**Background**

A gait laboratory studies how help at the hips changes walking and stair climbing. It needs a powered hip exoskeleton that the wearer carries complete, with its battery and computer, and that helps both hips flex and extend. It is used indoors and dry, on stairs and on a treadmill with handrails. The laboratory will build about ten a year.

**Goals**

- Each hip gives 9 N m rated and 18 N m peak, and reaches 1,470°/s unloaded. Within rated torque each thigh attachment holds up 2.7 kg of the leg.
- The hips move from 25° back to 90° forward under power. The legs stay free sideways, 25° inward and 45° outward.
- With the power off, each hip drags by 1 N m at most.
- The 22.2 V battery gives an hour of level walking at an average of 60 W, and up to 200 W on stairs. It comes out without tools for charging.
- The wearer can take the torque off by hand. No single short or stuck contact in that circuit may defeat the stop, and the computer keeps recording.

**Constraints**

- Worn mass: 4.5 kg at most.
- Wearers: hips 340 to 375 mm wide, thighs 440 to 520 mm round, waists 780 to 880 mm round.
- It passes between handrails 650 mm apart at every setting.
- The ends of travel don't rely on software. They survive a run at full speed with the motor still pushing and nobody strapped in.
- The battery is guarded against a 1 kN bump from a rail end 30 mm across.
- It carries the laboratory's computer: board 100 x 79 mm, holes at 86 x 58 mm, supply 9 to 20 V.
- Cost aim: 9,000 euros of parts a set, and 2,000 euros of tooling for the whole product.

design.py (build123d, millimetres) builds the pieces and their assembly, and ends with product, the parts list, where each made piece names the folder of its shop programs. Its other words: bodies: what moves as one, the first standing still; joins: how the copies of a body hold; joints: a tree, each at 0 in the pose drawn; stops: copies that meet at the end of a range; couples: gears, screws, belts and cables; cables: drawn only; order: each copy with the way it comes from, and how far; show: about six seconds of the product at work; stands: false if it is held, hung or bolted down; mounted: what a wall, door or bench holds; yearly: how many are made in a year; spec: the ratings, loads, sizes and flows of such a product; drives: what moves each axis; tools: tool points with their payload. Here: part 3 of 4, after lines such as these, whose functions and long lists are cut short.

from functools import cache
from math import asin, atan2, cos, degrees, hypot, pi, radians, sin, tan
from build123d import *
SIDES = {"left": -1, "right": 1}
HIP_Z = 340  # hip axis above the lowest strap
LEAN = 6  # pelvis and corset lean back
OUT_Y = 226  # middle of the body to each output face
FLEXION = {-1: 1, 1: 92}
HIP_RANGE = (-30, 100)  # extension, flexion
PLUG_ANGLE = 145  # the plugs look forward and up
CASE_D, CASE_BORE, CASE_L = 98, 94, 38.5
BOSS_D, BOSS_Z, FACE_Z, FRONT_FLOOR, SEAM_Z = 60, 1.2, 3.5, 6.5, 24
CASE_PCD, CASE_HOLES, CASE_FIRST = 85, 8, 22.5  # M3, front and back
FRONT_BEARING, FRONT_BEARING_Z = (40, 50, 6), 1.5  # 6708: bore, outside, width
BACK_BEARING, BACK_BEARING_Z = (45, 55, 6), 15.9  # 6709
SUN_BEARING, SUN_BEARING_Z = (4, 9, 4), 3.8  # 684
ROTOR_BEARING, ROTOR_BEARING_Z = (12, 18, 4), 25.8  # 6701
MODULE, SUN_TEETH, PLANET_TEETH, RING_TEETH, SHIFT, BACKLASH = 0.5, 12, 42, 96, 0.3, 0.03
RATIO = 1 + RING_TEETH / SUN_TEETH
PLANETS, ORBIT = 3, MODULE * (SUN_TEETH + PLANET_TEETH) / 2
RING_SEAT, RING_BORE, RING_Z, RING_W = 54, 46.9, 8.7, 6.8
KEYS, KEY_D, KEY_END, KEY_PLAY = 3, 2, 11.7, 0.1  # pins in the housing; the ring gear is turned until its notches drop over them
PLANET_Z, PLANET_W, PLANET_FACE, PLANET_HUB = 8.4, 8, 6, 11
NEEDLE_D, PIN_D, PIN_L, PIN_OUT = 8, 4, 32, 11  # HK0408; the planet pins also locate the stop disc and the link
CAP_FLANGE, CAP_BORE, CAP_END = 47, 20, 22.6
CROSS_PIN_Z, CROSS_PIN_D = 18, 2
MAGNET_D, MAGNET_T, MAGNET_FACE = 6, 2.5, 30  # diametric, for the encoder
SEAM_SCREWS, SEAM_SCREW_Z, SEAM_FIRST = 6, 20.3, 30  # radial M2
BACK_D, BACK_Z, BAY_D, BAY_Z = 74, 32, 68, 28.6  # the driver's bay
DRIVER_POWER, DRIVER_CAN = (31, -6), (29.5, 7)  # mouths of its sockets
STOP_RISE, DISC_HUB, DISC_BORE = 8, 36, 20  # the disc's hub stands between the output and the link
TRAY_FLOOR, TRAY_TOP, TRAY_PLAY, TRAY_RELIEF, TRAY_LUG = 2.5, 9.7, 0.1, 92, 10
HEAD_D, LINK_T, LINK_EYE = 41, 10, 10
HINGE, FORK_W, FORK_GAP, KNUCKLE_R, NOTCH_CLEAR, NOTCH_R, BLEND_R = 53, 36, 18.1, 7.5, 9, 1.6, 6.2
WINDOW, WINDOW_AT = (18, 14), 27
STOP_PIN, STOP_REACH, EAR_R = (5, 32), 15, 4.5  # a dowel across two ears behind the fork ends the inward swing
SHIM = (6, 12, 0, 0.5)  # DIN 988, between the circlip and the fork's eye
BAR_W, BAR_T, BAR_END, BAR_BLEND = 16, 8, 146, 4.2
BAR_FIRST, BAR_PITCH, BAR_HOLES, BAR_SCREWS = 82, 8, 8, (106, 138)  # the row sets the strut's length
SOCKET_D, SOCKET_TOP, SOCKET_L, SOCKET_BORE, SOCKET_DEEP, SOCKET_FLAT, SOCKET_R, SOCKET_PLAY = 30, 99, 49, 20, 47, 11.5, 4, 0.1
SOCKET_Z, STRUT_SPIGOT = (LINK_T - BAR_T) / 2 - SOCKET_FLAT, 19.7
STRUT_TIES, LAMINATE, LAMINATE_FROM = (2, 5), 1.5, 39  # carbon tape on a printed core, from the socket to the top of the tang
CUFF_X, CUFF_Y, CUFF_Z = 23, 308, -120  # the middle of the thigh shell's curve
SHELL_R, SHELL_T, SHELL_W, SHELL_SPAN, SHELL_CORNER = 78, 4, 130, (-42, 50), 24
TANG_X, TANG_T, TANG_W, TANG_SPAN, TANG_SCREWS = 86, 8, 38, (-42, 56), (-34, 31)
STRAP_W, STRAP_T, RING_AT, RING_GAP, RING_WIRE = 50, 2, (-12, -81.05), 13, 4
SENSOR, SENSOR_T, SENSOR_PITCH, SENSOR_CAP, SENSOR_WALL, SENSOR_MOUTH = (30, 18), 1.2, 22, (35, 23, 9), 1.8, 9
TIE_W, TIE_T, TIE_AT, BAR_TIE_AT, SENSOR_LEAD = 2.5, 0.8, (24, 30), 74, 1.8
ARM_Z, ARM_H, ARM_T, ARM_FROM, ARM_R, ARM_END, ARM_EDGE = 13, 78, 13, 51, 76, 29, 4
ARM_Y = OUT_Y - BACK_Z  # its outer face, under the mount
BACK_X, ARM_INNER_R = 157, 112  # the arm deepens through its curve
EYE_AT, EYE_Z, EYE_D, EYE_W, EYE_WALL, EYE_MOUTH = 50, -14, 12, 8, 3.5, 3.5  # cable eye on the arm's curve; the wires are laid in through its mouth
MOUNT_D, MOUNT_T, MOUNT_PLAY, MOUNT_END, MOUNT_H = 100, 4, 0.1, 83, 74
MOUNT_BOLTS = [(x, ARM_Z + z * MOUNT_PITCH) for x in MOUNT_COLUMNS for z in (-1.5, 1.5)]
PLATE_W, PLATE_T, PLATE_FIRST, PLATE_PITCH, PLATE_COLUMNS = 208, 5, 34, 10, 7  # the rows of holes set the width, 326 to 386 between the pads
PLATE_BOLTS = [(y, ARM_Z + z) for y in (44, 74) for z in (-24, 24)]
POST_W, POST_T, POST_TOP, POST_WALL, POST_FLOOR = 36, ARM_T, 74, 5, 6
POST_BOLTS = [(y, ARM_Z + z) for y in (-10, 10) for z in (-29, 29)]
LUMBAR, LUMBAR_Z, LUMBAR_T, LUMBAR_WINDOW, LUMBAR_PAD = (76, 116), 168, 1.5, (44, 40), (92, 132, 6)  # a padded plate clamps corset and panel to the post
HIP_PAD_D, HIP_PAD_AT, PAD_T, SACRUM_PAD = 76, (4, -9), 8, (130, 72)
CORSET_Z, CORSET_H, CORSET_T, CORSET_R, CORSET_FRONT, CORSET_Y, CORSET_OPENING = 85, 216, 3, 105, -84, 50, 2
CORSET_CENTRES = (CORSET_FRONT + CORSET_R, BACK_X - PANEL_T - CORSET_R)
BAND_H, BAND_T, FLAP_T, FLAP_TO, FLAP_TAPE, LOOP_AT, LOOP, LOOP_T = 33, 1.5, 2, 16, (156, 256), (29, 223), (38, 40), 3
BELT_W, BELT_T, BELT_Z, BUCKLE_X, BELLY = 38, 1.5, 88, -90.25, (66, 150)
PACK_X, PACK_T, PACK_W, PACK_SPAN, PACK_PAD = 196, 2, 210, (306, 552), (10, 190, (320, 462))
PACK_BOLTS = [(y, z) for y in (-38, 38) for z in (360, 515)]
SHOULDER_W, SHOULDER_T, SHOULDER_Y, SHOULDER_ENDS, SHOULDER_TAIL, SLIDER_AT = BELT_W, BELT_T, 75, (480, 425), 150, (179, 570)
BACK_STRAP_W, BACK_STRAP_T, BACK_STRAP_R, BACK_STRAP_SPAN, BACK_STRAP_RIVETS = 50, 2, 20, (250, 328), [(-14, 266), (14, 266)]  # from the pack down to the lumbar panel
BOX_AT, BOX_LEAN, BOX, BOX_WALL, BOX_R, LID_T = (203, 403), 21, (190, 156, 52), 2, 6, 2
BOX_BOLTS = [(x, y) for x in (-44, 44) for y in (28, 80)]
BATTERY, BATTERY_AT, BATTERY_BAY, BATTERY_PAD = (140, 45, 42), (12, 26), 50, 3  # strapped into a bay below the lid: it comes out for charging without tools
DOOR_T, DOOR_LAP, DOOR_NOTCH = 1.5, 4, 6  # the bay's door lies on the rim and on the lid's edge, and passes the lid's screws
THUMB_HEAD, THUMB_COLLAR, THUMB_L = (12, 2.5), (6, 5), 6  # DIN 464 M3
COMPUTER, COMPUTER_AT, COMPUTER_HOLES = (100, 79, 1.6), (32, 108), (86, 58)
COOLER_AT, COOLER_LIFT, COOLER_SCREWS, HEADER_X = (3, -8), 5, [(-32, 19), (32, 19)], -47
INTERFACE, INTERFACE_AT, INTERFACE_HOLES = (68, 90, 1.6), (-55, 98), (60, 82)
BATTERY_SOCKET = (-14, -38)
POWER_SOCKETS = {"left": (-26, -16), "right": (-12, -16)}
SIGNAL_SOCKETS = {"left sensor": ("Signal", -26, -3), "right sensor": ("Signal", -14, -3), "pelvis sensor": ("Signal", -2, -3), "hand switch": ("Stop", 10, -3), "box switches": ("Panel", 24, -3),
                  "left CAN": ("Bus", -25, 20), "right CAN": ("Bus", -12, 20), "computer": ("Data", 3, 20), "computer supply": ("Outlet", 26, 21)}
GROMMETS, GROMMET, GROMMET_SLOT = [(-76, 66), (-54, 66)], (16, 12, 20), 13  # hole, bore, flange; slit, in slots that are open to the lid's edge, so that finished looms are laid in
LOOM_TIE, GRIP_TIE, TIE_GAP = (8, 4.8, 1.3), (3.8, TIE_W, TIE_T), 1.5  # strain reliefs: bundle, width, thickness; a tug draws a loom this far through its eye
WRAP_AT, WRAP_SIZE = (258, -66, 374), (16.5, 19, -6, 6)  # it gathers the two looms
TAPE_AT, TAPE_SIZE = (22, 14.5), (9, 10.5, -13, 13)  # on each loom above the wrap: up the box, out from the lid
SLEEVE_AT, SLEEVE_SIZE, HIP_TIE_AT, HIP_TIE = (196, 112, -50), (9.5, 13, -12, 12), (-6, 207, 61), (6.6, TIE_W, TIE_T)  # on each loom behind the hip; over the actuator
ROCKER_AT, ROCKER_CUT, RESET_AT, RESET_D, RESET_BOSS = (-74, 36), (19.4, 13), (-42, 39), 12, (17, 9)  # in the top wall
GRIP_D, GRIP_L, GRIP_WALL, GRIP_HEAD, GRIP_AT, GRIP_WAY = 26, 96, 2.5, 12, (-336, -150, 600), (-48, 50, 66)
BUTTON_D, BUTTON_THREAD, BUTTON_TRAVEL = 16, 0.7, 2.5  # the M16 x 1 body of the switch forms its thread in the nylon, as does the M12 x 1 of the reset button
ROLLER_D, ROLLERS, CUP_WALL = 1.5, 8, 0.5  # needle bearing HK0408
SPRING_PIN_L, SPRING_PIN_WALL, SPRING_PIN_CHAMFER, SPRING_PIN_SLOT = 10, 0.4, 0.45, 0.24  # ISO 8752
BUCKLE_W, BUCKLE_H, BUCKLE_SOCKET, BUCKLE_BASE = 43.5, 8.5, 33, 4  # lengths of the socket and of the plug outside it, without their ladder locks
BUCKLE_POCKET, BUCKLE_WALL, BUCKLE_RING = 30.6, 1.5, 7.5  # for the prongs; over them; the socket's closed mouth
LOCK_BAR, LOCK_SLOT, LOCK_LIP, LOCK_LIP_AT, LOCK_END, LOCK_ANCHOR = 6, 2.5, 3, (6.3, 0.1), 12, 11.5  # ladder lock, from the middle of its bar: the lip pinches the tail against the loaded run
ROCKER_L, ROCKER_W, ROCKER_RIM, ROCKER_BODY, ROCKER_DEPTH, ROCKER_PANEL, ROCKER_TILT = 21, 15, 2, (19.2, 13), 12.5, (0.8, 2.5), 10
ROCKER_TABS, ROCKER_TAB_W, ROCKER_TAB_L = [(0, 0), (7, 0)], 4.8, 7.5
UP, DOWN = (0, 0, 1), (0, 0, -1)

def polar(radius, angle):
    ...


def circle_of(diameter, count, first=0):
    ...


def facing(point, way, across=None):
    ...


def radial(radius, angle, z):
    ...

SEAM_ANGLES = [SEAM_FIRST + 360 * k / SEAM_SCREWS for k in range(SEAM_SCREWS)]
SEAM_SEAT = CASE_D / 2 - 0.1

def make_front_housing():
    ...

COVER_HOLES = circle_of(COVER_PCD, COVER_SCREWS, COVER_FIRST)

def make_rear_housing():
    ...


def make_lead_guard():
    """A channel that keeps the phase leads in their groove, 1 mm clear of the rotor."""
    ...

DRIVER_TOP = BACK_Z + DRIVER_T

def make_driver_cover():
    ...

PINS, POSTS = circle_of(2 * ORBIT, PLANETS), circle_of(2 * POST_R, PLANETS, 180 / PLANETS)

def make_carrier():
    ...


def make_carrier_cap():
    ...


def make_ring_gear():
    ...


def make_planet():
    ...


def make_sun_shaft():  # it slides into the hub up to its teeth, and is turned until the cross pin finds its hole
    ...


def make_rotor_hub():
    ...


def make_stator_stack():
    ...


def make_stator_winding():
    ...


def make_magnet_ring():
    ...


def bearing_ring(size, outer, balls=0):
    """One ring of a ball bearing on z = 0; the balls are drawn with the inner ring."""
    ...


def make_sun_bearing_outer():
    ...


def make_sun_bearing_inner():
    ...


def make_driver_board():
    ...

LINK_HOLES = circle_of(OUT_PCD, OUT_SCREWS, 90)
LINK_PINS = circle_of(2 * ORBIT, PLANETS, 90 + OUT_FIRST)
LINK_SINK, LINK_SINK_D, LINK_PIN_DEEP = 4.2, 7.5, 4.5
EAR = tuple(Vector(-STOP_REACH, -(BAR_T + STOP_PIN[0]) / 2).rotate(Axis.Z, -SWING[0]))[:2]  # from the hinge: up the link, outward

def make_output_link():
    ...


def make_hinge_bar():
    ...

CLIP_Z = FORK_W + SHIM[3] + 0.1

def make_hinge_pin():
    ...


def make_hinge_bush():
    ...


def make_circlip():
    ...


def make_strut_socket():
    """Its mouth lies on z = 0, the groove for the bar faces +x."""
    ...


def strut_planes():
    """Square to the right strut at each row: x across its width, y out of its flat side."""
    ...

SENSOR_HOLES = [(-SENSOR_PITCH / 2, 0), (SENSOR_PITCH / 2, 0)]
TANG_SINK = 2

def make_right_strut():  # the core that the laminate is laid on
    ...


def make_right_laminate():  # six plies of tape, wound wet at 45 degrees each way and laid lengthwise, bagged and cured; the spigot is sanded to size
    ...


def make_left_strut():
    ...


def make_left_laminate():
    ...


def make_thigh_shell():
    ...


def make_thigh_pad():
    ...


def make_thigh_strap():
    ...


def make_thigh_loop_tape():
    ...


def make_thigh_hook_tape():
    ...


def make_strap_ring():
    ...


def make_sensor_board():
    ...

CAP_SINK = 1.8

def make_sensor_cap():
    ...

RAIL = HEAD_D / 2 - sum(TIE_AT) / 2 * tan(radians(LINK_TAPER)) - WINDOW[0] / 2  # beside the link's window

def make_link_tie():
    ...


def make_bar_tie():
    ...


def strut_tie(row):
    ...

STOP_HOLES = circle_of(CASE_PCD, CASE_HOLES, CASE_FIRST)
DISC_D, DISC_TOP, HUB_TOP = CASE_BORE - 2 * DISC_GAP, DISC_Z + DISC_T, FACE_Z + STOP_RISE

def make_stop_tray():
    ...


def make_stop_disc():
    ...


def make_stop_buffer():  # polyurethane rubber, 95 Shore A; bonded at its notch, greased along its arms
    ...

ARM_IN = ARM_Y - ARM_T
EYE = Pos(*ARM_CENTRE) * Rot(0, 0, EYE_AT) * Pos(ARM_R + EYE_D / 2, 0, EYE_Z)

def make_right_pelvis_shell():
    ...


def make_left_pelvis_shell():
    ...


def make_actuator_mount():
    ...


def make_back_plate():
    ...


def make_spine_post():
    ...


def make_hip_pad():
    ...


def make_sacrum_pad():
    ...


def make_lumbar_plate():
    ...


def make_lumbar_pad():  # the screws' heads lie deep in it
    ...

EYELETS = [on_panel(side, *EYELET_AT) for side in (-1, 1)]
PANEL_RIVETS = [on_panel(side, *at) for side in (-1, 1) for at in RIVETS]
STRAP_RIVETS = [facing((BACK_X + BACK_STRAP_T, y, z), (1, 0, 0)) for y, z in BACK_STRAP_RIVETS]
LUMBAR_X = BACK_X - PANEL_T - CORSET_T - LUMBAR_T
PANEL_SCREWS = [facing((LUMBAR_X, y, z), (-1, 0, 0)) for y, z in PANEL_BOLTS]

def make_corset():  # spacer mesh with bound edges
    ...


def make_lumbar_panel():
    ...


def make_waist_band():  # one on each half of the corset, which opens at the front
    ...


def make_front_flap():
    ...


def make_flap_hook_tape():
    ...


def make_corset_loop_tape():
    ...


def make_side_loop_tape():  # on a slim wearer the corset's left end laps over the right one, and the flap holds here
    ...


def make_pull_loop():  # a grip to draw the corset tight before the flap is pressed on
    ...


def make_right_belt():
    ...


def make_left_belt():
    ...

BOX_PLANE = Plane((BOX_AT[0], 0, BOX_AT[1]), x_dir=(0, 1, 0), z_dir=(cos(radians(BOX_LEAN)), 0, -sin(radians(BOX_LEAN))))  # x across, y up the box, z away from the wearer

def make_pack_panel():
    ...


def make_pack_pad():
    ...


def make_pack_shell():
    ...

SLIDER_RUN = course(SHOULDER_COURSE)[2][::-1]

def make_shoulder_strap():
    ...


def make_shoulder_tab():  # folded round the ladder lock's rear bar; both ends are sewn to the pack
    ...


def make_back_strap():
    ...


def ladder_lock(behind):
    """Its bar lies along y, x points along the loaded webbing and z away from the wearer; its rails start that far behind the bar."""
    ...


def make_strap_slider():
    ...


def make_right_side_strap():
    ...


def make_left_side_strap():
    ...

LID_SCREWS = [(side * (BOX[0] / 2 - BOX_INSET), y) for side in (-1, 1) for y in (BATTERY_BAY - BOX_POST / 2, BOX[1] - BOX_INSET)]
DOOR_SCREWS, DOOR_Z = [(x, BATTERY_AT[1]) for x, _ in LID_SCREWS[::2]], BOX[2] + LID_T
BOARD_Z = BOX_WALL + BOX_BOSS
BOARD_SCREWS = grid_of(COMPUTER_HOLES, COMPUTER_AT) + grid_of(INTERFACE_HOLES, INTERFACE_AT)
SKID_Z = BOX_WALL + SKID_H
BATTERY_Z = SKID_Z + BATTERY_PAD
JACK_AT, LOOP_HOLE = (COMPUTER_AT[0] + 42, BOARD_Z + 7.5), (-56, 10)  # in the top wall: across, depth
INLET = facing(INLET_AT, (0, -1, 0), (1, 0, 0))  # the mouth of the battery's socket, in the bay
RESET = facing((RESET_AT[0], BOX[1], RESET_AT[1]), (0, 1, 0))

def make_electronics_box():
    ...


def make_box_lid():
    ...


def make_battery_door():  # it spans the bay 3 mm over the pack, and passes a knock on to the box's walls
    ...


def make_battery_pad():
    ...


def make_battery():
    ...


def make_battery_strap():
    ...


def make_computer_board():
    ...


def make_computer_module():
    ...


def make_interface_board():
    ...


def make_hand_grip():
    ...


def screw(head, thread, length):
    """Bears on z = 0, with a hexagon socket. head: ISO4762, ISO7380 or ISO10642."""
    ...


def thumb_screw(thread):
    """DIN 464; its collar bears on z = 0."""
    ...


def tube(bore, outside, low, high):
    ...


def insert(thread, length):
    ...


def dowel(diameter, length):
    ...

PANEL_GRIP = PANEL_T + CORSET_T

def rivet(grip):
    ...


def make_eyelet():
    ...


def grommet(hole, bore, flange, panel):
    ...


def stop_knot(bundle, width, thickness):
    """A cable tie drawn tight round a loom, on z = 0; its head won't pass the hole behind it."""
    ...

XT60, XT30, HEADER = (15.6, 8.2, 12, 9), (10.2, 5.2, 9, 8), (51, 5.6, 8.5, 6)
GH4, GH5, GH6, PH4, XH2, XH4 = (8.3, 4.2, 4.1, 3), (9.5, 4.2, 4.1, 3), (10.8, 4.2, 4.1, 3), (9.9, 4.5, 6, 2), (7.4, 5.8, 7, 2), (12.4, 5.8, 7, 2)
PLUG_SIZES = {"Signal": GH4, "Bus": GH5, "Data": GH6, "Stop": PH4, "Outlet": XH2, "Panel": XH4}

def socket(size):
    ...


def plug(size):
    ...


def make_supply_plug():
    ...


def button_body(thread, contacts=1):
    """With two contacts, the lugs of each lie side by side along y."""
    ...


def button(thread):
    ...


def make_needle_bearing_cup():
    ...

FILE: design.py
def make_needle_bearing_needles():
    middle, room = (PIN_D + ROLLER_D) / 2, PLANET_W - 2 * CUP_WALL
    with BuildPart() as needles:
        Cylinder(middle + 0.25 * ROLLER_D, room - 0.2)  # the cage
        Cylinder(middle - 0.2 * ROLLER_D, room, mode=Mode.SUBTRACT)
        with PolarLocations(middle, ROLLERS):
            Cylinder(ROLLER_D / 2 - 0.01, room - 0.4 * ROLLER_D - 0.6)
    return Pos(0, 0, PLANET_W / 2) * needles.part

def make_buckle_socket():
    deep = BUCKLE_POCKET
    with BuildPart() as socket:
        with BuildSketch():
            with Locations((-BUCKLE_SOCKET / 2, 0)):
                Rectangle(BUCKLE_SOCKET, BUCKLE_W)
            for side in (-1, 1):  # bays where fingers reach the prongs
                with Locations((-BUCKLE_RING - 0.45 * (deep - BUCKLE_RING), side * BUCKLE_W * 0.62)):
                    Ellipse(0.42 * (deep - BUCKLE_RING), 0.27 * BUCKLE_W, mode=Mode.SUBTRACT)
        extrude(amount=BUCKLE_H)
        with Locations((-deep / 2, 0, BUCKLE_H / 2)):
            Box(deep, 0.84 * BUCKLE_W, BUCKLE_H - 2 * BUCKLE_WALL, mode=Mode.SUBTRACT)
        with Locations((-BUCKLE_RING - 0.43 * (deep - BUCKLE_RING), 0, BUCKLE_H / 2)):  # the windows at the sides
            Box(0.86 * (deep - BUCKLE_RING), BUCKLE_W + 1, BUCKLE_H - 2 * BUCKLE_WALL, mode=Mode.SUBTRACT)
        with Locations(Location((-BUCKLE_SOCKET - LOCK_SLOT - LOCK_BAR / 2, 0, BUCKLE_H / 2), 180)):
            add(ladder_lock(LOCK_SLOT + LOCK_BAR / 2))
    return socket.part


def make_buckle_plug():
    tip, arm, thick = BUCKLE_POCKET - 1, 0.42 * BUCKLE_W - 0.2, 0.09 * BUCKLE_W
    with BuildPart() as plug:
        with BuildSketch(Plane.XY.offset(BUCKLE_WALL + 0.2)):
            for side in (-1, 1):  # prongs, each with a shoulder behind the socket's mouth
                with BuildLine():
                    Polyline((1, side * (arm - thick)), (1, side * arm), (-BUCKLE_RING - 0.2, side * arm), (-BUCKLE_RING - 0.2, side * BUCKLE_W / 2))
                    Spline((-BUCKLE_RING - 0.2, side * BUCKLE_W / 2), (-0.5 * (BUCKLE_RING + tip), side * 0.47 * BUCKLE_W), (-tip, side * 0.24 * BUCKLE_W))
                    Polyline((-tip, side * 0.24 * BUCKLE_W), (-tip, side * 0.17 * BUCKLE_W), (-0.5 * (BUCKLE_RING + tip), side * (arm - thick)), (1, side * (arm - thick)))
                make_face()
            with Locations((1 - tip * 0.42, 0)):
                Rectangle(tip * 0.84, 0.12 * BUCKLE_W)  # the guide between them
        extrude(amount=BUCKLE_H - 2 * BUCKLE_WALL - 0.4)
        with Locations((BUCKLE_BASE, 0, 0)):
            Box(BUCKLE_BASE - 0.1, BUCKLE_W, BUCKLE_H, align=(Align.MAX, Align.CENTER, Align.MIN))
        with Locations((BUCKLE_BASE + LOCK_SLOT + LOCK_BAR / 2, 0, BUCKLE_H / 2)):
            add(ladder_lock(LOCK_SLOT + LOCK_BAR / 2))
    return plug.part


def make_rocker_switch_housing():
    with BuildPart() as housing:
        with Locations((0, 0, ROCKER_RIM / 2)):
            Box(ROCKER_L, ROCKER_W, ROCKER_RIM)
        fillet(housing.edges().filter_by(Axis.Z), 1)
        chamfer(housing.faces().sort_by(Axis.Z)[-1].edges(), 0.5)
        with Locations((0, 0, -ROCKER_DEPTH / 2)):
            Box(ROCKER_BODY[0] - 0.3, ROCKER_BODY[1] - 0.3, ROCKER_DEPTH)
        with BuildSketch(Plane.XZ):  # snap wedges at both ends; their slopes take every panel thickness
            end = ROCKER_BODY[0] / 2 - 0.2
            Polygon((end, -ROCKER_PANEL[0]), (end + 0.75, -ROCKER_PANEL[1] - 0.4), (end, -ROCKER_DEPTH * 0.65), align=None)
            mirror(about=Plane.YZ)
        extrude(amount=ROCKER_BODY[1] * 0.22, both=True)
        with Locations((0, 0, -2.5 - ROCKER_L / 10)):  # well for the rocker
            Box(ROCKER_BODY[0] - 2.3, ROCKER_BODY[1] - 1.7, ROCKER_L, align=(Align.CENTER, Align.CENTER, Align.MIN), mode=Mode.SUBTRACT)
        with Locations(Location((0, 0, ROCKER_RIM / 2), (90, 0, 0))):
            Cylinder(0.65, ROCKER_BODY[1] - 0.8, mode=Mode.SUBTRACT)  # the rocker's pivots snap in here
        with Locations(*[(x, y, -ROCKER_DEPTH - ROCKER_TAB_L / 2) for x, y in ROCKER_TABS]):
            Box(0.8, ROCKER_TAB_W, ROCKER_TAB_L)
        with Locations(*[Location((x, y, -ROCKER_DEPTH - ROCKER_TAB_L * 0.6), (0, 90, 0)) for x, y in ROCKER_TABS]):
            Cylinder(ROCKER_TAB_W / 7, 2, mode=Mode.SUBTRACT)
    return housing.part


def make_rocker_switch_rocker():
    r, slope = ROCKER_BODY[0] / 2 - 1.3, tan(radians(ROCKER_TILT))
    top = ROCKER_RIM / 2 + 0.3  # height of the V's bottom above the pivot
    with BuildPart() as level:
        with BuildSketch(Plane.XZ):
            Circle(r)
            Polygon((0, top), (r, top + r * slope), (r, -2), (-r, -2), (-r, top + r * slope), align=None, mode=Mode.INTERSECT)
        extrude(amount=ROCKER_BODY[1] / 2 - 1, both=True)
        with Locations(Location((0, 0, 0), (90, 0, 0))):
            Cylinder(0.6, ROCKER_BODY[1] - 0.9)
    with BuildPart() as rocker:  # switched off
        with Locations(Location((0, 0, ROCKER_RIM / 2), (0, -ROCKER_TILT, 0))):
            add(level.part)
    return rocker.part


def make_spring_pin():
    with BuildPart() as pin:
        with Locations((0, 0, -SPRING_PIN_L / 2)):
            Cylinder(KEY_D / 2, SPRING_PIN_L)
            chamfer(pin.edges().filter_by(GeomType.CIRCLE), SPRING_PIN_CHAMFER, 0.5 * SPRING_PIN_WALL)
            Cylinder(KEY_D / 2 - SPRING_PIN_WALL, SPRING_PIN_L, mode=Mode.SUBTRACT)
        with Locations((0, -KEY_D / 2, -SPRING_PIN_L / 2)):
            Box(SPRING_PIN_SLOT, KEY_D, SPRING_PIN_L, mode=Mode.SUBTRACT)
    return pin.part


# ---------------------------------------------------------------- places
BODY = Pos(0, 0, HIP_Z)
PELVIS = BODY * Rot(0, LEAN, 0)
PLATE = PELVIS * facing((BACK_X, 0, 0), (1, 0, 0), (0, 1, 0))
PACK = BODY * facing((PACK_X, 0, 0), (1, 0, 0), (0, 1, 0))
CASE = BODY * BOX_PLANE.location
LID, DOOR = CASE * Pos(0, 0, BOX[2]), CASE * Pos(0, 0, DOOR_Z)
INTERFACE_BOARD = CASE * Pos(*INTERFACE_AT, BOARD_Z)
COMPUTER_BOARD = CASE * Pos(*COMPUTER_AT, BOARD_Z)
COOLER = COMPUTER_BOARD * Pos(*COOLER_AT, COMPUTER[2] + COOLER_LIFT)
HEADER_PLUG = COMPUTER_BOARD * Pos(HEADER_X, 0, COMPUTER[2] + HEADER[2]) * Rot(0, 0, 90)
SUPPLY_PLUG = CASE * facing((JACK_AT[0], COMPUTER_AT[1] + COMPUTER[1] / 2 + 2.5, JACK_AT[1]), (0, 1, 0))
BOX_GROMMET = CASE * facing((LOOP_HOLE[0], BOX[1], BOARD_Z + LOOP_HOLE[1]), (0, 1, 0))
WRAP = BODY * facing(WRAP_AT, (-0.3, 0, -1), (0, 1, 0))
ROCKER = CASE * facing((ROCKER_AT[0], BOX[1], ROCKER_AT[1]), (0, 1, 0), (0, 0, 1))
RESET_SWITCH = CASE * RESET
GRIP = BODY * facing(GRIP_AT, GRIP_WAY)
BUCKLE = PELVIS * facing((BUCKLE_X + BUCKLE_H / 2, (BUCKLE_BASE - BUCKLE_SOCKET) / 2, BELT_Z), (-1, 0, 0), (0, -1, 0))
BOTH = list(SIDES.values())


def point(frame, *xyz):
    return list((frame * Pos(*xyz)).position)


def way(frame, *xyz):
    return [b - a for a, b in zip(point(frame, 0, 0, 0), point(frame, *xyz))]


def actuator(side):
    x, z = polar(1, PLUG_ANGLE)
    return PELVIS * facing((0, side * OUT_Y, 0), (0, -side, 0), (x, 0, z))


def leg(side):
    """Forward is side times x."""
    return PELVIS * Rot(0, FLEXION[side], 0) * facing((0, side * (OUT_Y + STOP_RISE), 0), (0, side, 0), (-side, 0, 0))


def output_angle(side):
    x, y, _ = point(actuator(side).inverse() * leg(side), *LINK_PINS[0], 0)
    return degrees(atan2(y, x))


def carrier(side):
    return actuator(side) * Rot(0, 0, output_angle(side))


def rotor(side):
    return actuator(side) * Rot(0, 0, RATIO * output_angle(side))


def planet(side, k):
    return carrier(side) * Pos(*PINS[k], PLANET_Z) * Rot(0, 0, 360 * k / PLANETS + (180 - RING_TEETH * output_angle(side)) / PLANET_TEETH)


def stop_tray(side):
    return PELVIS * Rot(0, sum(HIP_RANGE) / 2, 0) * facing((0, side * (OUT_Y - FACE_Z), 0), (0, side, 0), (-side, 0, 0))


def hinge(side):
    """z runs along the pin from its head, which is in front."""
    return leg(side) * facing((side * FORK_W / 2, -HINGE, LINK_T / 2), (-side, 0, 0), (0, 1, 0))


def cuff(side):
    return leg(side) * facing((side * CUFF_X, -CUFF_Y, CUFF_Z), (0, 1, 0), (side, 0, 0))


def thigh_strap(side):
    return cuff(side) * Rot(90 + 90 * side, 0, 0)


def link_tie(side, rail):
    """rail 0 is in front of the window, 1 behind it."""
    x = side * (1 - 2 * rail)
    return leg(side) * facing((x * (WINDOW[0] + RAIL) / 2, -TIE_AT[rail], LINK_T / 2), (0, -x, 0), (x, 0, 0))


def bar_tie(side):
    return leg(side) * facing((0, -BAR_TIE_AT, LINK_T / 2), (0, side, 0), (-side, 0, 0))


def strut_row(side, row):
    plane = strut_planes()[row]
    flip = lambda v, sign=1: (sign * side * v.X, sign * v.Y, sign * v.Z)
    return leg(side) * facing(flip(plane.origin), flip(plane.z_dir, side), flip(plane.x_dir))


def on_shell(side, x, y, z, out):
    return PELVIS * facing((x, side * y, z), (out[0], side * out[1], 0))


def eye(side):
    """z runs through the cable eye toward the hip, x away from the shell."""
    flip = lambda x, y, z: (x, side * y, z)
    return PELVIS * facing(flip(*point(EYE, 0, 0, 0)), flip(*way(EYE, 0, 1, 0)), flip(*way(EYE, 1, 0, 0)))


def shoulder(side):
    return BODY * facing((0, side * SHOULDER_Y, 0), (0, -1, 0), (1, 0, 0))


def slider(side):
    x, y, _ = (SLIDER_RUN[1] - SLIDER_RUN[0]).normalized()
    return shoulder(side) * facing((*SLIDER_AT, 0), (y, -x, 0), (x, y, 0))


def pull_loop(side):
    return PELVIS * Pos(CORSET_CENTRES[0], side * CORSET_Y, LOOP_AT[1]) * Rot(0, 0, 180 - side * LOOP_AT[0])


def lying(frame, x, y, top, size, out):
    return frame * facing((x, y, top + size[1] / 2), out, (-out[1], out[0], 0))


def standing(x, y, size):
    return INTERFACE_BOARD * Pos(x, y, INTERFACE[2] + size[2])


SENSORS = [cuff(side) * facing((TANG_X + TANG_T, 0, 0), (1, 0, 0), (0, 1, 0)) for side in BOTH] + [PLATE * Pos(0, ARM_Z, PLATE_T)]
XT_KEY = Rot(0, 0, 180)  # the bevelled side of an XT30 or XT60 is its minus, and lies on pad 1, the ground
POWER_PLUGS = [lying(actuator(side), *DRIVER_POWER, DRIVER_TOP, XT30, (1, 0, 0)) * XT_KEY for side in BOTH] + [standing(*at, XT30) * XT_KEY for at in POWER_SOCKETS.values()]
BOARD_PLUGS = {name: standing(x, y, PLUG_SIZES[kind]) for name, (kind, x, y) in SIGNAL_SOCKETS.items()}
BUS_PLUGS = [lying(actuator(side), *DRIVER_CAN, DRIVER_TOP, GH5, (1, 0, 0)) for side in BOTH] + [BOARD_PLUGS[f"{name} CAN"] for name in SIDES]
SIGNAL_PLUGS = [lying(frame, 0, SENSOR_MOUTH - 1, SENSOR_T, GH4, (0, 1, 0)) for frame in SENSORS] + [BOARD_PLUGS[f"{name} sensor"] for name in (*SIDES, "pelvis")]
BATTERY_PLUGS = [standing(*BATTERY_SOCKET, XT60) * XT_KEY, CASE * INLET * XT_KEY]
SLEEVES = [BODY * facing((SLEEVE_AT[0], side * SLEEVE_AT[1], SLEEVE_AT[2]), (-0.75, side * 0.65, 0.1)) for side in BOTH]
LOOM_TAPES = [LID * facing(((x + WRAP_AT[1]) / 2 + side, *TAPE_AT), (-0.05 * side, -1, -0.15)) for side, (x, _) in zip(BOTH, GROMMETS)]
HIP_TIES = [PELVIS * facing((HIP_TIE_AT[0], side * HIP_TIE_AT[1], HIP_TIE_AT[2]), (-1, 0, 0), UP) for side in BOTH]
SEAM_PLACES = [actuator(side) * radial(SEAM_SEAT, a, SEAM_SCREW_Z) for side in BOTH for a in SEAM_ANGLES]
MOUNT_PLACES = [on_shell(side, x, ARM_Y, z, (0, 1)) for side in BOTH for x, z in MOUNT_BOLTS]
PLATE_PLACES = [on_shell(side, BACK_X, y, z, (1, 0)) for side in BOTH for y, z in PLATE_BOLTS]
BAR_PLACES = [Pos(0, -y, (LINK_T + BAR_T) / 2) for y in BAR_SCREWS]
STOP_DOWEL = facing((-STOP_PIN[1] / 2, EAR[0] - HINGE, EAR[1] + LINK_T / 2), (1, 0, 0))
POST_PLACES = [PLATE * Pos(y, z) for y, z in POST_BOLTS]
TANG_PLACES = [cuff(side) * facing((TANG_X, 0, z), (1, 0, 0)) for side in BOTH for z in TANG_SCREWS]
PACK_PLACES = [PACK * facing((y, z, PACK_T), (0, 0, -1)) for y, z in PACK_BOLTS]
WASHER = {4: (4.3, 9, 0, 0.8), 5: (5.3, 10, 0, 1)}  # ISO 7089


def each(piece, places):
    return [place * piece for place in places]


def both(piece, frame, *places):
    return [frame(side) * place * piece for side in BOTH for place in places or [Location()]]


def on(points, z):
    return [Pos(x, y, z) for x, y in points]


if __name__ == "__main__":
    assembly = Compound(children=[
        PLATE * make_back_plate(),  # Back plate-1
        PELVIS * make_left_pelvis_shell(),  # Left pelvis shell-1
        PELVIS * make_right_pelvis_shell(),  # Right pelvis shell-1
        *each(insert(5, 7), MOUNT_PLACES + PLATE_PLACES),  # Shell insert
        *each(tube(*WASHER[5]), [place * Pos(0, 0, PLATE_T) for place in PLATE_PLACES + POST_PLACES]),  # Plate washer
        *each(screw("ISO7380", 5, 12), [place * Pos(0, 0, PLATE_T + WASHER[5][3]) for place in PLATE_PLACES]),  # Plate screw
        PELVIS * facing((BACK_X, 0, 0), (0, -1, 0), (1, 0, 0)) * make_spine_post(),  # Spine post-1
        *each(screw("ISO7380", 5, 12), [place * Pos(0, 0, PLATE_T + WASHER[5][3]) for place in POST_PLACES]),  # Post screw
        PLATE * Pos(0, ARM_Z, -POST_T - PAD_T) * make_sacrum_pad(),  # Sacrum pad-1
        *each(make_hip_pad(), [on_shell(side, HIP_PAD_AT[0], ARM_IN, HIP_PAD_AT[1], (0, -1)) for side in BOTH]),  # Hip pad
        PELVIS * make_lumbar_panel(),  # Lumbar panel-1
        PELVIS * make_corset(),  # Corset-1
        *each(make_waist_band(), [PELVIS, PELVIS * Pos(0, 0, 2 * CORSET_Z + BAND_H) * Rot(180, 0, 0)]),  # Waist band
        PELVIS * make_front_flap(),  # Front flap-1
        PELVIS * make_flap_hook_tape(),  # Flap hook tape-1
        *each(make_corset_loop_tape(), [PELVIS, PELVIS * Pos(0, 0, sum(FLAP_TAPE)) * Rot(180, 0, 0)]),  # Corset loop tape
        PELVIS * make_side_loop_tape(),  # Side loop tape-1
        *both(make_pull_loop(), pull_loop),  # Pull loop
        *each(make_eyelet(), [PELVIS * place for place in EYELETS]),  # Eyelet
        *each(rivet(PANEL_GRIP), [PELVIS * place for place in PANEL_RIVETS]),  # Panel rivet
        PLATE * Pos(0, 0, LUMBAR_X - BACK_X) * make_lumbar_plate(),  # Lumbar plate-1
        PLATE * Pos(0, 0, LUMBAR_X - BACK_X - LUMBAR_PAD[2]) * make_lumbar_pad(),  # Lumbar pad-1
        *each(screw("ISO7380", 4, 12), [PELVIS * place for place in PANEL_SCREWS]),  # Panel screw
        PELVIS * make_left_belt(),  # Left belt-1
        PELVIS * make_right_belt(),  # Right belt-1
        BUCKLE * make_buckle_socket(),  # Buckle socket-1
        BUCKLE * make_buckle_plug(),  # Buckle plug-1
        *each(make_actuator_mount(), [PELVIS * facing((0, side * (ARM_Y + MOUNT_T / 2) + MOUNT_T / 2, 0), (0, -1, 0), (1, 0, 0)) for side in BOTH]),  # Actuator mount
        *each(screw("ISO7380", 5, 12), [place * Pos(0, 0, MOUNT_T) for place in MOUNT_PLACES]),  # Mount screw
        *both(screw("ISO7380", 3, 8), actuator, *on(circle_of(CASE_PCD, CASE_HOLES, CASE_FIRST), BACK_Z)),  # Actuator screw
        *both(make_front_housing(), actuator),  # Front housing
        *both(make_rear_housing(), actuator),  # Rear housing
        *each(screw("ISO10642", 2, 4), SEAM_PLACES),  # Housing screw
        *both(make_driver_board(), actuator, Pos(0, 0, BACK_Z)),  # Driver board
        *both(make_driver_cover(), actuator),  # Driver cover
        *both(screw("ISO10642", 2.5, 10), actuator, *on(COVER_HOLES, CASE_L)),  # Cover screw
        *both(make_stator_stack(), actuator),  # Stator stack
        *both(make_stator_winding(), actuator),  # Stator winding
        *both(make_lead_guard(), actuator),  # Lead guard
        *both(make_ring_gear(), actuator),  # Ring gear
        *both(make_spring_pin(), actuator, *[Rot(0, 0, 360 * k / KEYS) * Pos(RING_SEAT / 2, 0, KEY_END - 0.2) * Rot(0, 0, 90) for k in range(KEYS)]),  # Ring pin
        *both(bearing_ring(FRONT_BEARING, True, 24), actuator, Pos(0, 0, FRONT_BEARING_Z)),  # Output bearing outer ring
        *both(bearing_ring(FRONT_BEARING, False, 24), carrier, Pos(0, 0, FRONT_BEARING_Z)),  # Output bearing inner ring
        *both(bearing_ring(BACK_BEARING, True, 24), actuator, Pos(0, 0, BACK_BEARING_Z)),  # Carrier bearing outer ring
        *both(bearing_ring(BACK_BEARING, False, 24), carrier, Pos(0, 0, BACK_BEARING_Z)),  # Carrier bearing inner ring
        *both(bearing_ring(ROTOR_BEARING, True, 12), actuator, Pos(0, 0, ROTOR_BEARING_Z)),  # Rotor bearing outer ring
        *both(bearing_ring(ROTOR_BEARING, False, 12), rotor, Pos(0, 0, ROTOR_BEARING_Z)),  # Rotor bearing inner ring
        *both(make_sun_bearing_outer(), carrier, Pos(0, 0, SUN_BEARING_Z)),  # Sun bearing outer ring
        *both(make_sun_bearing_inner(), rotor, Pos(0, 0, SUN_BEARING_Z)),  # Sun bearing inner ring
        *both(make_carrier(), carrier),  # Carrier
        *both(make_carrier_cap(), carrier),  # Carrier cap
        *both(screw("ISO10642", 3, 12), carrier, *on(POSTS, CAP_END)),  # Carrier screw
        *both(dowel(PIN_D, PIN_L), carrier, *on(PINS, -PIN_OUT)),  # Planet pin
        *each(make_planet(), [planet(side, k) for side in BOTH for k in range(PLANETS)]),  # Planet
        *each(make_needle_bearing_cup(), [planet(side, k) for side in BOTH for k in range(PLANETS)]),  # Needle bearing cup
        *both(make_needle_bearing_needles(), carrier, *on(PINS, PLANET_Z)),  # Needle bearing needles
        *both(make_sun_shaft(), rotor),  # Sun shaft
        *both(make_rotor_hub(), rotor),  # Rotor hub
        *both(make_spring_pin(), rotor, radial(SPRING_PIN_L / 2, 0, CROSS_PIN_Z)),  # Sun pin
        *both(make_magnet_ring(), rotor),  # Rotor magnet ring
        *both(dowel(MAGNET_D, MAGNET_T), rotor, Pos(0, 0, MAGNET_FACE - MAGNET_T)),  # Encoder magnet
        *both(make_stop_tray(), stop_tray),  # Stop tray
        *both(screw("ISO10642", 3, 6), stop_tray, *on(STOP_HOLES, TRAY_FLOOR)),  # Stop screw
        *both(make_stop_buffer(), stop_tray, Pos(0, 0, TRAY_FLOOR)),  # Stop buffer
        *both(make_stop_disc(), leg, Pos(0, 0, -HUB_TOP)),  # Stop disc
        *both(dowel(*STOP_PIN), leg, STOP_DOWEL),  # Stop pin
        *both(make_output_link(), leg),  # Output link
        *both(screw("ISO4762", 4, 20), leg, *on(LINK_HOLES, LINK_T - LINK_SINK)),  # Link screw
        *both(make_hinge_bush(), hinge, facing((0, 0, (FORK_W - BAR_W) / 2), DOWN), Pos(0, 0, (FORK_W + BAR_W) / 2)),  # Hinge bush
        *both(make_hinge_pin(), hinge),  # Hinge pin
        *both(tube(*SHIM), hinge, Pos(0, 0, FORK_W + 0.05)),  # Hinge shim
        *both(make_circlip(), hinge, Pos(0, 0, CLIP_Z + 0.05) * Rot(0, 0, 90)),  # Hinge circlip
        *both(make_hinge_bar(), leg, Pos(0, -HINGE, LINK_T / 2)),  # Hinge bar
        *both(make_strut_socket(), leg, facing((0, -SOCKET_TOP - SOCKET_L, SOCKET_Z), (0, 1, 0), (0, 0, 1))),  # Strut socket
        *both(tube(*WASHER[4]), leg, *BAR_PLACES),  # Bar washer
        *both(screw("ISO4762", 4, 35), leg, *[place * Pos(0, 0, WASHER[4][3]) for place in BAR_PLACES]),  # Bar screw
        leg(-1) * make_left_strut(),  # Left strut-1
        leg(1) * make_right_strut(),  # Right strut-1
        leg(-1) * make_left_laminate(),  # Left laminate-1
        leg(1) * make_right_laminate(),  # Right laminate-1
        *both(make_thigh_shell(), cuff),  # Thigh shell
        *each(insert(4, 6), TANG_PLACES),  # Cuff insert
        *each(screw("ISO7380", 4, 12), [place * Pos(0, 0, TANG_T - TANG_SINK) for place in TANG_PLACES]),  # Cuff screw
        *both(make_thigh_pad(), cuff, Pos(0, 0, sum(SHELL_SPAN) / 2)),  # Thigh pad
        *both(make_thigh_strap(), thigh_strap),  # Thigh strap
        *both(make_thigh_loop_tape(), thigh_strap),  # Thigh loop tape
        *both(make_thigh_hook_tape(), thigh_strap),  # Thigh hook tape
        *both(make_strap_ring(), thigh_strap, Pos(*RING_AT)),  # Strap ring
        *each(make_sensor_board(), SENSORS),  # Sensor board
        *each(make_sensor_cap(), SENSORS),  # Sensor cap
        *each(insert(3, 5), [frame * place for frame in SENSORS[:2] for place in on(SENSOR_HOLES, 0)]),  # Sensor insert
        *each(screw("ISO7380", 3, 12), [frame * place for frame in SENSORS[:2] for place in on(SENSOR_HOLES, SENSOR_CAP[2] - CAP_SINK)]),  # Thigh sensor screw
        *each(screw("ISO7380", 3, 16), [SENSORS[2] * place for place in on(SENSOR_HOLES, SENSOR_CAP[2] - CAP_SINK)]),  # Pelvis sensor screw
        *each(make_link_tie(), [link_tie(side, rail) for side in BOTH for rail in (0, 1)]),  # Link tie
        *both(make_bar_tie(), bar_tie),  # Bar tie
        *each(strut_tie(STRUT_TIES[0]), [strut_row(side, STRUT_TIES[0]) for side in BOTH]),  # Upper strut tie
        *each(strut_tie(STRUT_TIES[1]), [strut_row(side, STRUT_TIES[1]) for side in BOTH]),  # Lower strut tie
        PACK * make_pack_panel(),  # Pack panel-1
        PACK * Pos(0, 0, -PACK_PAD[0]) * make_pack_pad(),  # Pack pad-1
        BODY * make_pack_shell(),  # Pack shell-1
        *each(insert(4, 6), PACK_PLACES + [CASE * place for place in on(BOX_BOLTS, 0)]),  # Pack insert
        *each(tube(*WASHER[4]), [place * Pos(0, 0, PACK_T) for place in PACK_PLACES]),  # Pack washer
        *each(screw("ISO7380", 4, 10), [place * Pos(0, 0, PACK_T + WASHER[4][3]) for place in PACK_PLACES]),  # Pack screw
        *both(make_shoulder_strap(), shoulder),  # Shoulder strap
        *both(make_shoulder_tab(), shoulder),  # Shoulder tab
        *both(make_strap_slider(), slider),  # Strap slider
        BODY * make_left_side_strap(),  # Left side strap-1
        BODY * make_right_side_strap(),  # Right side strap-1
        shoulder(0) * make_back_strap(),  # Back strap-1

        *each(rivet(PANEL_GRIP + BACK_STRAP_T), [PELVIS * place for place in STRAP_RIVETS]),  # Back strap rivet
        CASE * make_electronics_box(),  # Electronics box-1
        *each(screw("ISO7380", 4, 10), [CASE * place for place in on(BOX_BOLTS, BOX_WALL)]),  # Box screw
        *each(insert(2.5, 4), [CASE * place for place in on(BOARD_SCREWS, BOARD_Z)]),  # Board insert
        *each(screw("ISO4762", 2.5, 6), [CASE * place for place in on(BOARD_SCREWS, BOARD_Z + INTERFACE[2])]),  # Board screw
        COMPUTER_BOARD * make_computer_board(),  # Computer board-1
        COOLER * make_computer_module(),  # Computer module-1
        *each(screw("ISO4762", 2.5, 6), [COOLER * place for place in on(COOLER_SCREWS, COMPUTER[2])]),  # Module screw
        HEADER_PLUG * socket(HEADER),  # Header socket-1
        HEADER_PLUG * plug(HEADER),  # Header plug-1
        SUPPLY_PLUG * make_supply_plug(),  # Supply plug-1
        INTERFACE_BOARD * make_interface_board(),  # Interface board-1
        CASE * Pos(*BATTERY_AT, SKID_Z) * make_battery_pad(),  # Battery pad-1
        CASE * Pos(*BATTERY_AT, BATTERY_Z) * make_battery(),  # Battery-1
        CASE * Pos(*BATTERY_AT) * make_battery_strap(),  # Battery strap-1
        ROCKER * make_rocker_switch_housing(),  # Main switch housing-1
        ROCKER * make_rocker_switch_rocker(),  # Main switch rocker-1
        RESET_SWITCH * button_body(RESET_D),  # Reset switch body-1
        RESET_SWITCH * button(RESET_D),  # Reset switch button-1
        LID * make_box_lid(),  # Box lid-1
        *each(grommet(*GROMMET, LID_T), [LID * place for place in on(GROMMETS, LID_T)]),  # Lid grommet
        BOX_GROMMET * grommet(*GROMMET, BOX_WALL),  # Box grommet-1
        *each(stop_knot(*LOOM_TIE), [LID * facing((x, y, -2), DOWN, (0, 1, 0)) for x, y in GROMMETS] + [eye(side) * Pos(0, 0, EYE_W / 2 + TIE_GAP) for side in BOTH]),  # Loom tie
        *each(insert(3, 5), [LID * place for place in on(LID_SCREWS, 0)]),  # Lid insert
        *each(screw("ISO7380", 3, 8), [LID * place for place in on(LID_SCREWS, LID_T)]),  # Lid screw
        DOOR * make_battery_door(),  # Battery door-1
        *each(insert(3, 5), [DOOR * place for place in on(DOOR_SCREWS, 0)]),  # Door insert
        *each(thumb_screw(3), [DOOR * place for place in on(DOOR_SCREWS, DOOR_T)]),  # Door screw
        *each(socket(XT60), BATTERY_PLUGS),  # Battery socket
        *each(plug(XT60), BATTERY_PLUGS),  # Battery plug
        *each(socket(XT30), POWER_PLUGS),  # Power socket
        *each(plug(XT30), POWER_PLUGS),  # Power plug
        *each(socket(GH4), SIGNAL_PLUGS),  # Signal socket
        *each(plug(GH4), SIGNAL_PLUGS),  # Signal plug
        *each(socket(GH5), BUS_PLUGS),  # Bus socket
        *each(plug(GH5), BUS_PLUGS),  # Bus plug
        BOARD_PLUGS["computer"] * socket(GH6),  # Data socket-1
        BOARD_PLUGS["computer"] * plug(GH6),  # Data plug-1
        BOARD_PLUGS["hand switch"] * socket(PH4),  # Stop socket-1
        BOARD_PLUGS["hand switch"] * plug(PH4),  # Stop plug-1
        BOARD_PLUGS["computer supply"] * socket(XH2),  # Outlet socket-1
        BOARD_PLUGS["computer supply"] * plug(XH2),  # Outlet plug-1
        BOARD_PLUGS["box switches"] * socket(XH4),  # Panel socket-1
        BOARD_PLUGS["box switches"] * plug(XH4),  # Panel plug-1
        WRAP * tube(*WRAP_SIZE),  # Loom wrap-1
        *each(tube(*TAPE_SIZE), LOOM_TAPES),  # Loom tape
        *each(tube(*SLEEVE_SIZE), SLEEVES),  # Loom sleeve
        *each(stop_knot(*HIP_TIE), HIP_TIES),  # Hip tie
        GRIP * make_hand_grip(),  # Hand grip-1
        GRIP * button_body(BUTTON_D, 2),  # Stop switch body-1
        GRIP * button(BUTTON_D),  # Stop switch button-1
        GRIP * facing((0, 0, -GRIP_L), (0, 0, -1)) * grommet(6, 4, 9, 1.5),  # Grip grommet-1
        GRIP * Pos(0, 0, 3.5 - GRIP_L) * Rot(0, 0, 90) * stop_knot(*GRIP_TIE),  # Grip tie-1
    ])


# ---------------------------------------------------------------- product
def copies(piece, count, first=1):
    return [f"{piece}-{first + k}" for k in range(count)]


def own(side, *pieces):
    """The copies on one side; a pair (piece, count) where that side has several."""
    counted = [piece if isinstance(piece, tuple) else (piece, 1) for piece in pieces]
    return [name for piece, count in counted for name in copies(piece, count, 1 + count * (side > 0))]


def made(material, finish, *names, **more):
    return {name: {"folder": name.lower().replace(" ", "_"), "material": material, "finish": finish, **more} for name in names}


def bought(sold_as, *names, **more):
    return {name: {"bought": sold_as, **more} for name in names}


def ball_bearing(name, sold_as, grams):
    return {**bought(sold_as, f"{name} outer ring", material="bearing steel", finish="ground steel", grams=grams / 2),
            **bought(sold_as, f"{name} inner ring", material="bearing steel", finish="ground steel", grams=grams / 2)}


def push_button(name, thread, contact, grams, finish):
    sold_as = f"panel push button {thread} mm, momentary, {contact}, flush, 3 A"
    return {**bought(sold_as, f"{name} switch body", material="stainless steel 304", finish=BLACK, grams=0.85 * grams, threads=[{"male": True, "d": thread, "pitch": -1, "from": [0, 0, 0], "to": [0, 0, 1 - thread]}]),
            **bought(sold_as, f"{name} switch button", material="stainless steel 304", finish=finish, grams=0.15 * grams)}


MOTOR = "frameless outer-rotor brushless motor 87 x 13, 36 slots, 42 magnets, 24 V, 100 rpm/V, 0.095 N m/A, 1.05 N m rated, 2.1 N m peak"
BLACK, ANODISED, BLACK_NYLON, BLACK_CLOTH, BRIGHT = "blackened steel", "#1b1b1e anodised", "#1c1c1e plastic", "#16171c fabric", "aluminium"
PIECES = {
    **made("aluminium 6061-T6", ANODISED, "Front housing", "Rear housing", "Driver cover", "Actuator mount"),
    **made("aluminium 7075-T6", ANODISED, "Carrier", "Stop tray", "Stop disc", "Back plate"),
    **made("aluminium 5052-H32", BRIGHT, "Lumbar plate"),
    **made("aluminium 7075-T6", BRIGHT, "Carrier cap", "Rotor hub", "Output link", "Hinge bar", "Battery door"),
    **made("aluminium 6061-T6", BRIGHT, "Strut socket", "Spine post"),
    **made("case-hardening steel 16MnCr5", "ground steel", "Sun shaft", "Planet"),
    **made("alloy steel 42CrMo4", "steel", "Ring gear"),
    **made("alloy steel 42CrMo4", BLACK, "Hinge pin"),
    **made("PA12", BLACK_NYLON, "Left pelvis shell", "Right pelvis shell", "Left strut", "Right strut", "Thigh shell", "Sensor cap", "Pack shell", "Hand grip", "Lead guard"),
    **made("PA12", "#cfc6c0 plastic", "Electronics box", "Box lid"),
    **made("ABS", "#2b2c2e plastic", "Lumbar panel"),
    **made("fabric", BLACK_CLOTH, "Corset", "Front flap", "Thigh strap", "Pack panel", "Back strap", "Left side strap", "Right side strap"),
    **made("fabric", "#26272a fabric", "Waist band", "Pull loop", "Left belt", "Right belt", "Shoulder strap", "Shoulder tab"),
    **made("foam", "black foam", "Hip pad", "Sacrum pad", "Lumbar pad", "Thigh pad", "Pack pad", "Battery pad"),
    **made("rubber PU", "black rubber", "Stop buffer"),
    **made("FR4", "green", "Driver board", "Interface board", "Sensor board"),
    **bought(MOTOR, "Stator stack", material="laminated silicon steel", finish="steel", grams=78),
    **bought(MOTOR, "Stator winding", material="copper", finish="copper", grams=46),
    **bought(MOTOR, "Rotor magnet ring", material="steel ring with neodymium magnets", finish="nickel", grams=54),
    **ball_bearing("Output bearing", "thin section ball bearing 6708, 40 x 50 x 6, shielded, clearance C3", 22),
    **ball_bearing("Carrier bearing", "thin section ball bearing 6709, 45 x 55 x 6, shielded, clearance C3", 25),
    **ball_bearing("Rotor bearing", "thin section ball bearing 6701, 12 x 18 x 4, shielded, clearance C3", 3),
    **bought("BEARING 684", "Sun bearing outer ring", "Sun bearing inner ring"),
    **bought("drawn cup needle bearing HK0408, 4 x 8 x 8", "Needle bearing cup", "Needle bearing needles", material="bearing steel", finish="bright steel", grams=0.8),
    **bought("hardened dowel pin 4 m6 x 32, steel, ISO 8734", "Planet pin", material="hardened steel", finish="ground steel", grams=3.2),
    **bought("hardened dowel pin 5 m6 x 32, steel, ISO 8734", "Stop pin", material="hardened steel", finish="ground steel", grams=4.9),
    **bought("slotted spring pin ISO 8752 2 x 10, heavy duty, 2.82 kN", "Ring pin", "Sun pin", material="spring steel", finish="oiled spring steel", grams=0.146, flexible=True),
    **bought("neodymium disc magnet 6 x 2.5, N35H, diametrically magnetised", "Encoder magnet", material="neodymium", finish="nickel", grams=0.53),
    **bought("flanged plain bush 6 x 8 x 8, flange 12, steel-backed with a PTFE lining, 250 MPa", "Hinge bush", material="steel with sintered bronze and PTFE", finish="bright steel", grams=1.7),
    **bought("shim washer DIN 988 6 x 12 x 0.5", "Hinge shim", material="spring steel", finish="bright steel", grams=0.33),
    **bought("shaft circlip DIN 471 6 x 0.7, groove 5.7 x 0.8", "Hinge circlip", material="spring steel", finish="blackened spring steel", grams=0.14, flexible=True),
    **bought("ISO4762 M2.5x6", "Board screw", "Module screw"),
    **bought("ISO4762 M4x20", "Link screw", finish=BLACK),
    **bought("ISO4762 M4x35", "Bar screw", finish=BLACK),
    **bought("ISO7380 M3x8", "Actuator screw", "Lid screw", finish=BLACK),
    **bought("ISO7380 M3x12", "Thigh sensor screw", finish=BLACK),
    **bought("ISO7380 M3x16", "Pelvis sensor screw", finish=BLACK),
    **bought("ISO7380 M4x10", "Pack screw", "Box screw", finish=BLACK),
    **bought("ISO7380 M4x12", "Cuff screw", "Panel screw", finish=BLACK),
    **bought("ISO7380 M5x12", "Post screw", "Plate screw", "Mount screw", finish=BLACK),
    **bought("ISO10642 M2x4", "Housing screw", finish=BLACK),
    **bought("ISO10642 M2.5x10", "Cover screw", finish=BLACK),
    **bought("ISO10642 M3x6", "Stop screw", finish=BLACK),
    **bought("ISO10642 M3x12", "Carrier screw", finish=BLACK),
    **bought("knurled thumb screw DIN 464 M3 x 6", "Door screw", material="stainless steel 304", finish="stainless steel", grams=3.6,
             threads=[{"male": True, "d": 3, "pitch": 0.5, "from": [0, 0, 0], "to": [0, 0, -THUMB_L]}]),
    **bought("ISO7089 M4", "Pack washer", "Bar washer", finish=BLACK),
    **bought("ISO7089 M5", "Plate washer"),
    **bought("INSERT M2.5x4", "Board insert"),
    **bought("INSERT M3x5", "Sensor insert", "Lid insert", "Door insert"),
    **bought("INSERT M4x6", "Cuff insert", "Pack insert"),
    **bought("INSERT M5x7", "Shell insert"),
    **bought("RIVET 3x5", "Panel rivet", finish=BLACK),
    **bought("RIVET 3x7", "Back strap rivet", finish=BLACK),
    **bought("eyelet 6 mm, rim 11, long, nickel-plated brass", "Eyelet", material="brass", finish="nickel", grams=0.8, set=True),
    **bought("side-release buckle 38 mm with a ladder lock at each end, acetal, black", "Buckle socket", "Buckle plug", material="pom", finish="black plastic", grams=9),
    **bought("welded rectangular strap ring 50 mm, 4 mm wire", "Strap ring", material="stainless steel 304", finish="stainless steel", grams=13),
    **bought("ladder lock 38 mm, acetal", "Strap slider", material="pom", finish="#55565a plastic", grams=5.7),
    **bought("sew-on hook-and-loop tape 50 mm, nylon, 8 N/cm2 in shear", "Thigh hook tape", material="fabric", finish=BLACK_CLOTH, grams=3, flexible=True),
    **bought("sew-on hook-and-loop tape 50 mm, nylon, 8 N/cm2 in shear", "Thigh loop tape", material="fabric", finish=BLACK_CLOTH, grams=7, flexible=True),
    **bought("sew-on hook-and-loop tape 100 mm, nylon, 8 N/cm2 in shear", "Flap hook tape", material="fabric", finish=BLACK_CLOTH, grams=5, flexible=True),
    **bought("sew-on hook-and-loop tape 100 mm, nylon, 8 N/cm2 in shear", "Corset loop tape", material="fabric", finish=BLACK_CLOTH, grams=2.4, flexible=True),
    **bought("sew-on hook-and-loop tape 100 mm, nylon, 8 N/cm2 in shear", "Side loop tape", material="fabric", finish=BLACK_CLOTH, grams=3.6, flexible=True),
    **bought("back-to-back hook-and-loop strap 25 x 250", "Battery strap", material="fabric", finish=BLACK_CLOTH, grams=3, flexible=True),
    **bought("woven carbon fibre tape 25 mm, 200 g/m2, with laminating epoxy", "Left laminate", "Right laminate", material="carbon fibre in epoxy", finish="#141416 plastic", grams=36),
    **bought("cable tie 2.5 x 100, nylon, 80 N", "Link tie", "Bar tie", "Upper strut tie", "Lower strut tie", material="pa66", finish="black plastic", grams=0.3, flexible=True),
    **bought("cable tie 2.5 x 80, nylon, 80 N", "Grip tie", "Hip tie", material="pa66", finish="black plastic", grams=0.3),
    **bought("cable tie 4.8 x 120, nylon, 220 N", "Loom tie", material="pa66", finish="black plastic", grams=0.7, flexible=True),
    **bought("split rubber grommet for a 16 mm hole, 16 x 12, 2 mm panel", "Lid grommet", "Box grommet", material="rubber", finish="black rubber", grams=1.3, flexible=True),
    **bought("rubber grommet for a 6 mm hole, 6 x 4, 1.5 mm panel", "Grip grommet", material="rubber", finish="black rubber", grams=0.3, flexible=True),
    **bought("lithium polymer battery pack 6S, 22.2 V 3300 mAh, 30 A, with XT60 lead, balance socket, and a protection board that reads its thermistor", "Battery", material="lithium polymer cells", finish="#20407a plastic", grams=520),
    **bought("carrier board of an embedded computer, 100 x 79, 9 to 20 V", "Computer board", material="FR4", finish="green", grams=80,
             threads=[{"male": False, "d": 2.5, "pitch": 0.45, "from": [COOLER_AT[0] + x, COOLER_AT[1] + y, COMPUTER[2] + COOLER_LIFT], "to": [COOLER_AT[0] + x, COOLER_AT[1] + y, 0]} for x, y in COOLER_SCREWS]),
    **bought("embedded computer module 70 x 45, 15 W, with heat sink and fan 5 V 1 W", "Computer module", material="aluminium", finish=ANODISED, grams=85),
    **bought("keyed header connector, 2 x 20 pins, 2.54 mm", "Header socket", "Header plug", material="pa66", finish="black plastic", grams=2.5),
    **bought("barrel plug 5.5 x 2.5, 5 A", "Supply plug", material="pvc", finish="black plastic", grams=2),
    **bought("hook-and-loop cable wrap, 12 mm", "Loom wrap", material="fabric", finish="#4a4f9a fabric", grams=0.6, flexible=True),
    **bought("cloth harness tape, 25 mm", "Loom sleeve", material="fabric", finish="#8b8688 fabric", grams=0.8, flexible=True),
    **bought("cloth harness tape, 25 mm, black", "Loom tape", material="fabric", finish=BLACK_CLOTH, grams=0.4, flexible=True),
    **bought("keyed power connector XT60, 30 A", "Battery socket", "Battery plug", material="pa66", finish="yellow plastic", grams=3.5),
    **bought("keyed power connector XT30, 15 A, 30 A peak", "Power socket", "Power plug", material="pa66", finish="yellow plastic", grams=1.2),
    **bought("locking signal connector JST GH, 4 pins, 1 A a pin", "Signal socket", "Signal plug", material="pa66", finish="white plastic", grams=0.15),
    **bought("locking signal connector JST GH, 5 pins, 1 A a pin", "Bus socket", "Bus plug", material="pa66", finish="white plastic", grams=0.17),
    **bought("locking signal connector JST GH, 6 pins, 1 A a pin", "Data socket", "Data plug", material="pa66", finish="white plastic", grams=0.2),
    **bought("keyed, friction-locking connector JST PH, 4 pins, 2 A a pin", "Stop socket", "Stop plug", material="pa66", finish="white plastic", grams=0.25),
    **bought("keyed, friction-locking connector JST XH, 2 pins, 3 A a pin", "Outlet socket", "Outlet plug", material="pa66", finish="white plastic", grams=0.25),
    **bought("keyed, friction-locking connector JST XH, 4 pins, 3 A a pin", "Panel socket", "Panel plug", material="pa66", finish="white plastic", grams=0.4),
    **bought("rectangular rocker switch 21 x 15, cut-out 19.2 x 13, 1-pole, 10 A", "Main switch housing", material="pa66", finish="black plastic", grams=3),
    **bought("rectangular rocker switch 21 x 15, cut-out 19.2 x 13, 1-pole, 10 A", "Main switch rocker", material="pa66", finish="black plastic", grams=1),
    **push_button("Stop", BUTTON_D, "two normally closed contacts", 17, "dark red paint"),
    **push_button("Reset", RESET_D, "normally open", 8, "green paint"),
}


def joined(how, pieces, host):
    return [[piece, host, how] for piece in pieces]


def put(names, frame=BODY, toward=None, travel=None, **more):
    return {"put": [names] if isinstance(names, str) else names, **({"from": way(frame, *toward), "travel": travel} if toward else {}), **more}


def group(name, *steps):
    return {"group": name, "steps": list(steps)}


# Screws in metal and in inserts get medium threadlocker; gears and needle bearings are greased. Glued rings and shanks have retaining compound.
# Each belt is box-stitched to itself round the bar of its mount. Belts and shoulder straps are only threaded through their ladder locks, and the flap only pressed on its tapes.
BODIES, JOINS, JOINTS, COUPLES, STOPS, DRIVES, ORDER = {"pelvis": []}, [], [], [], [], [], []
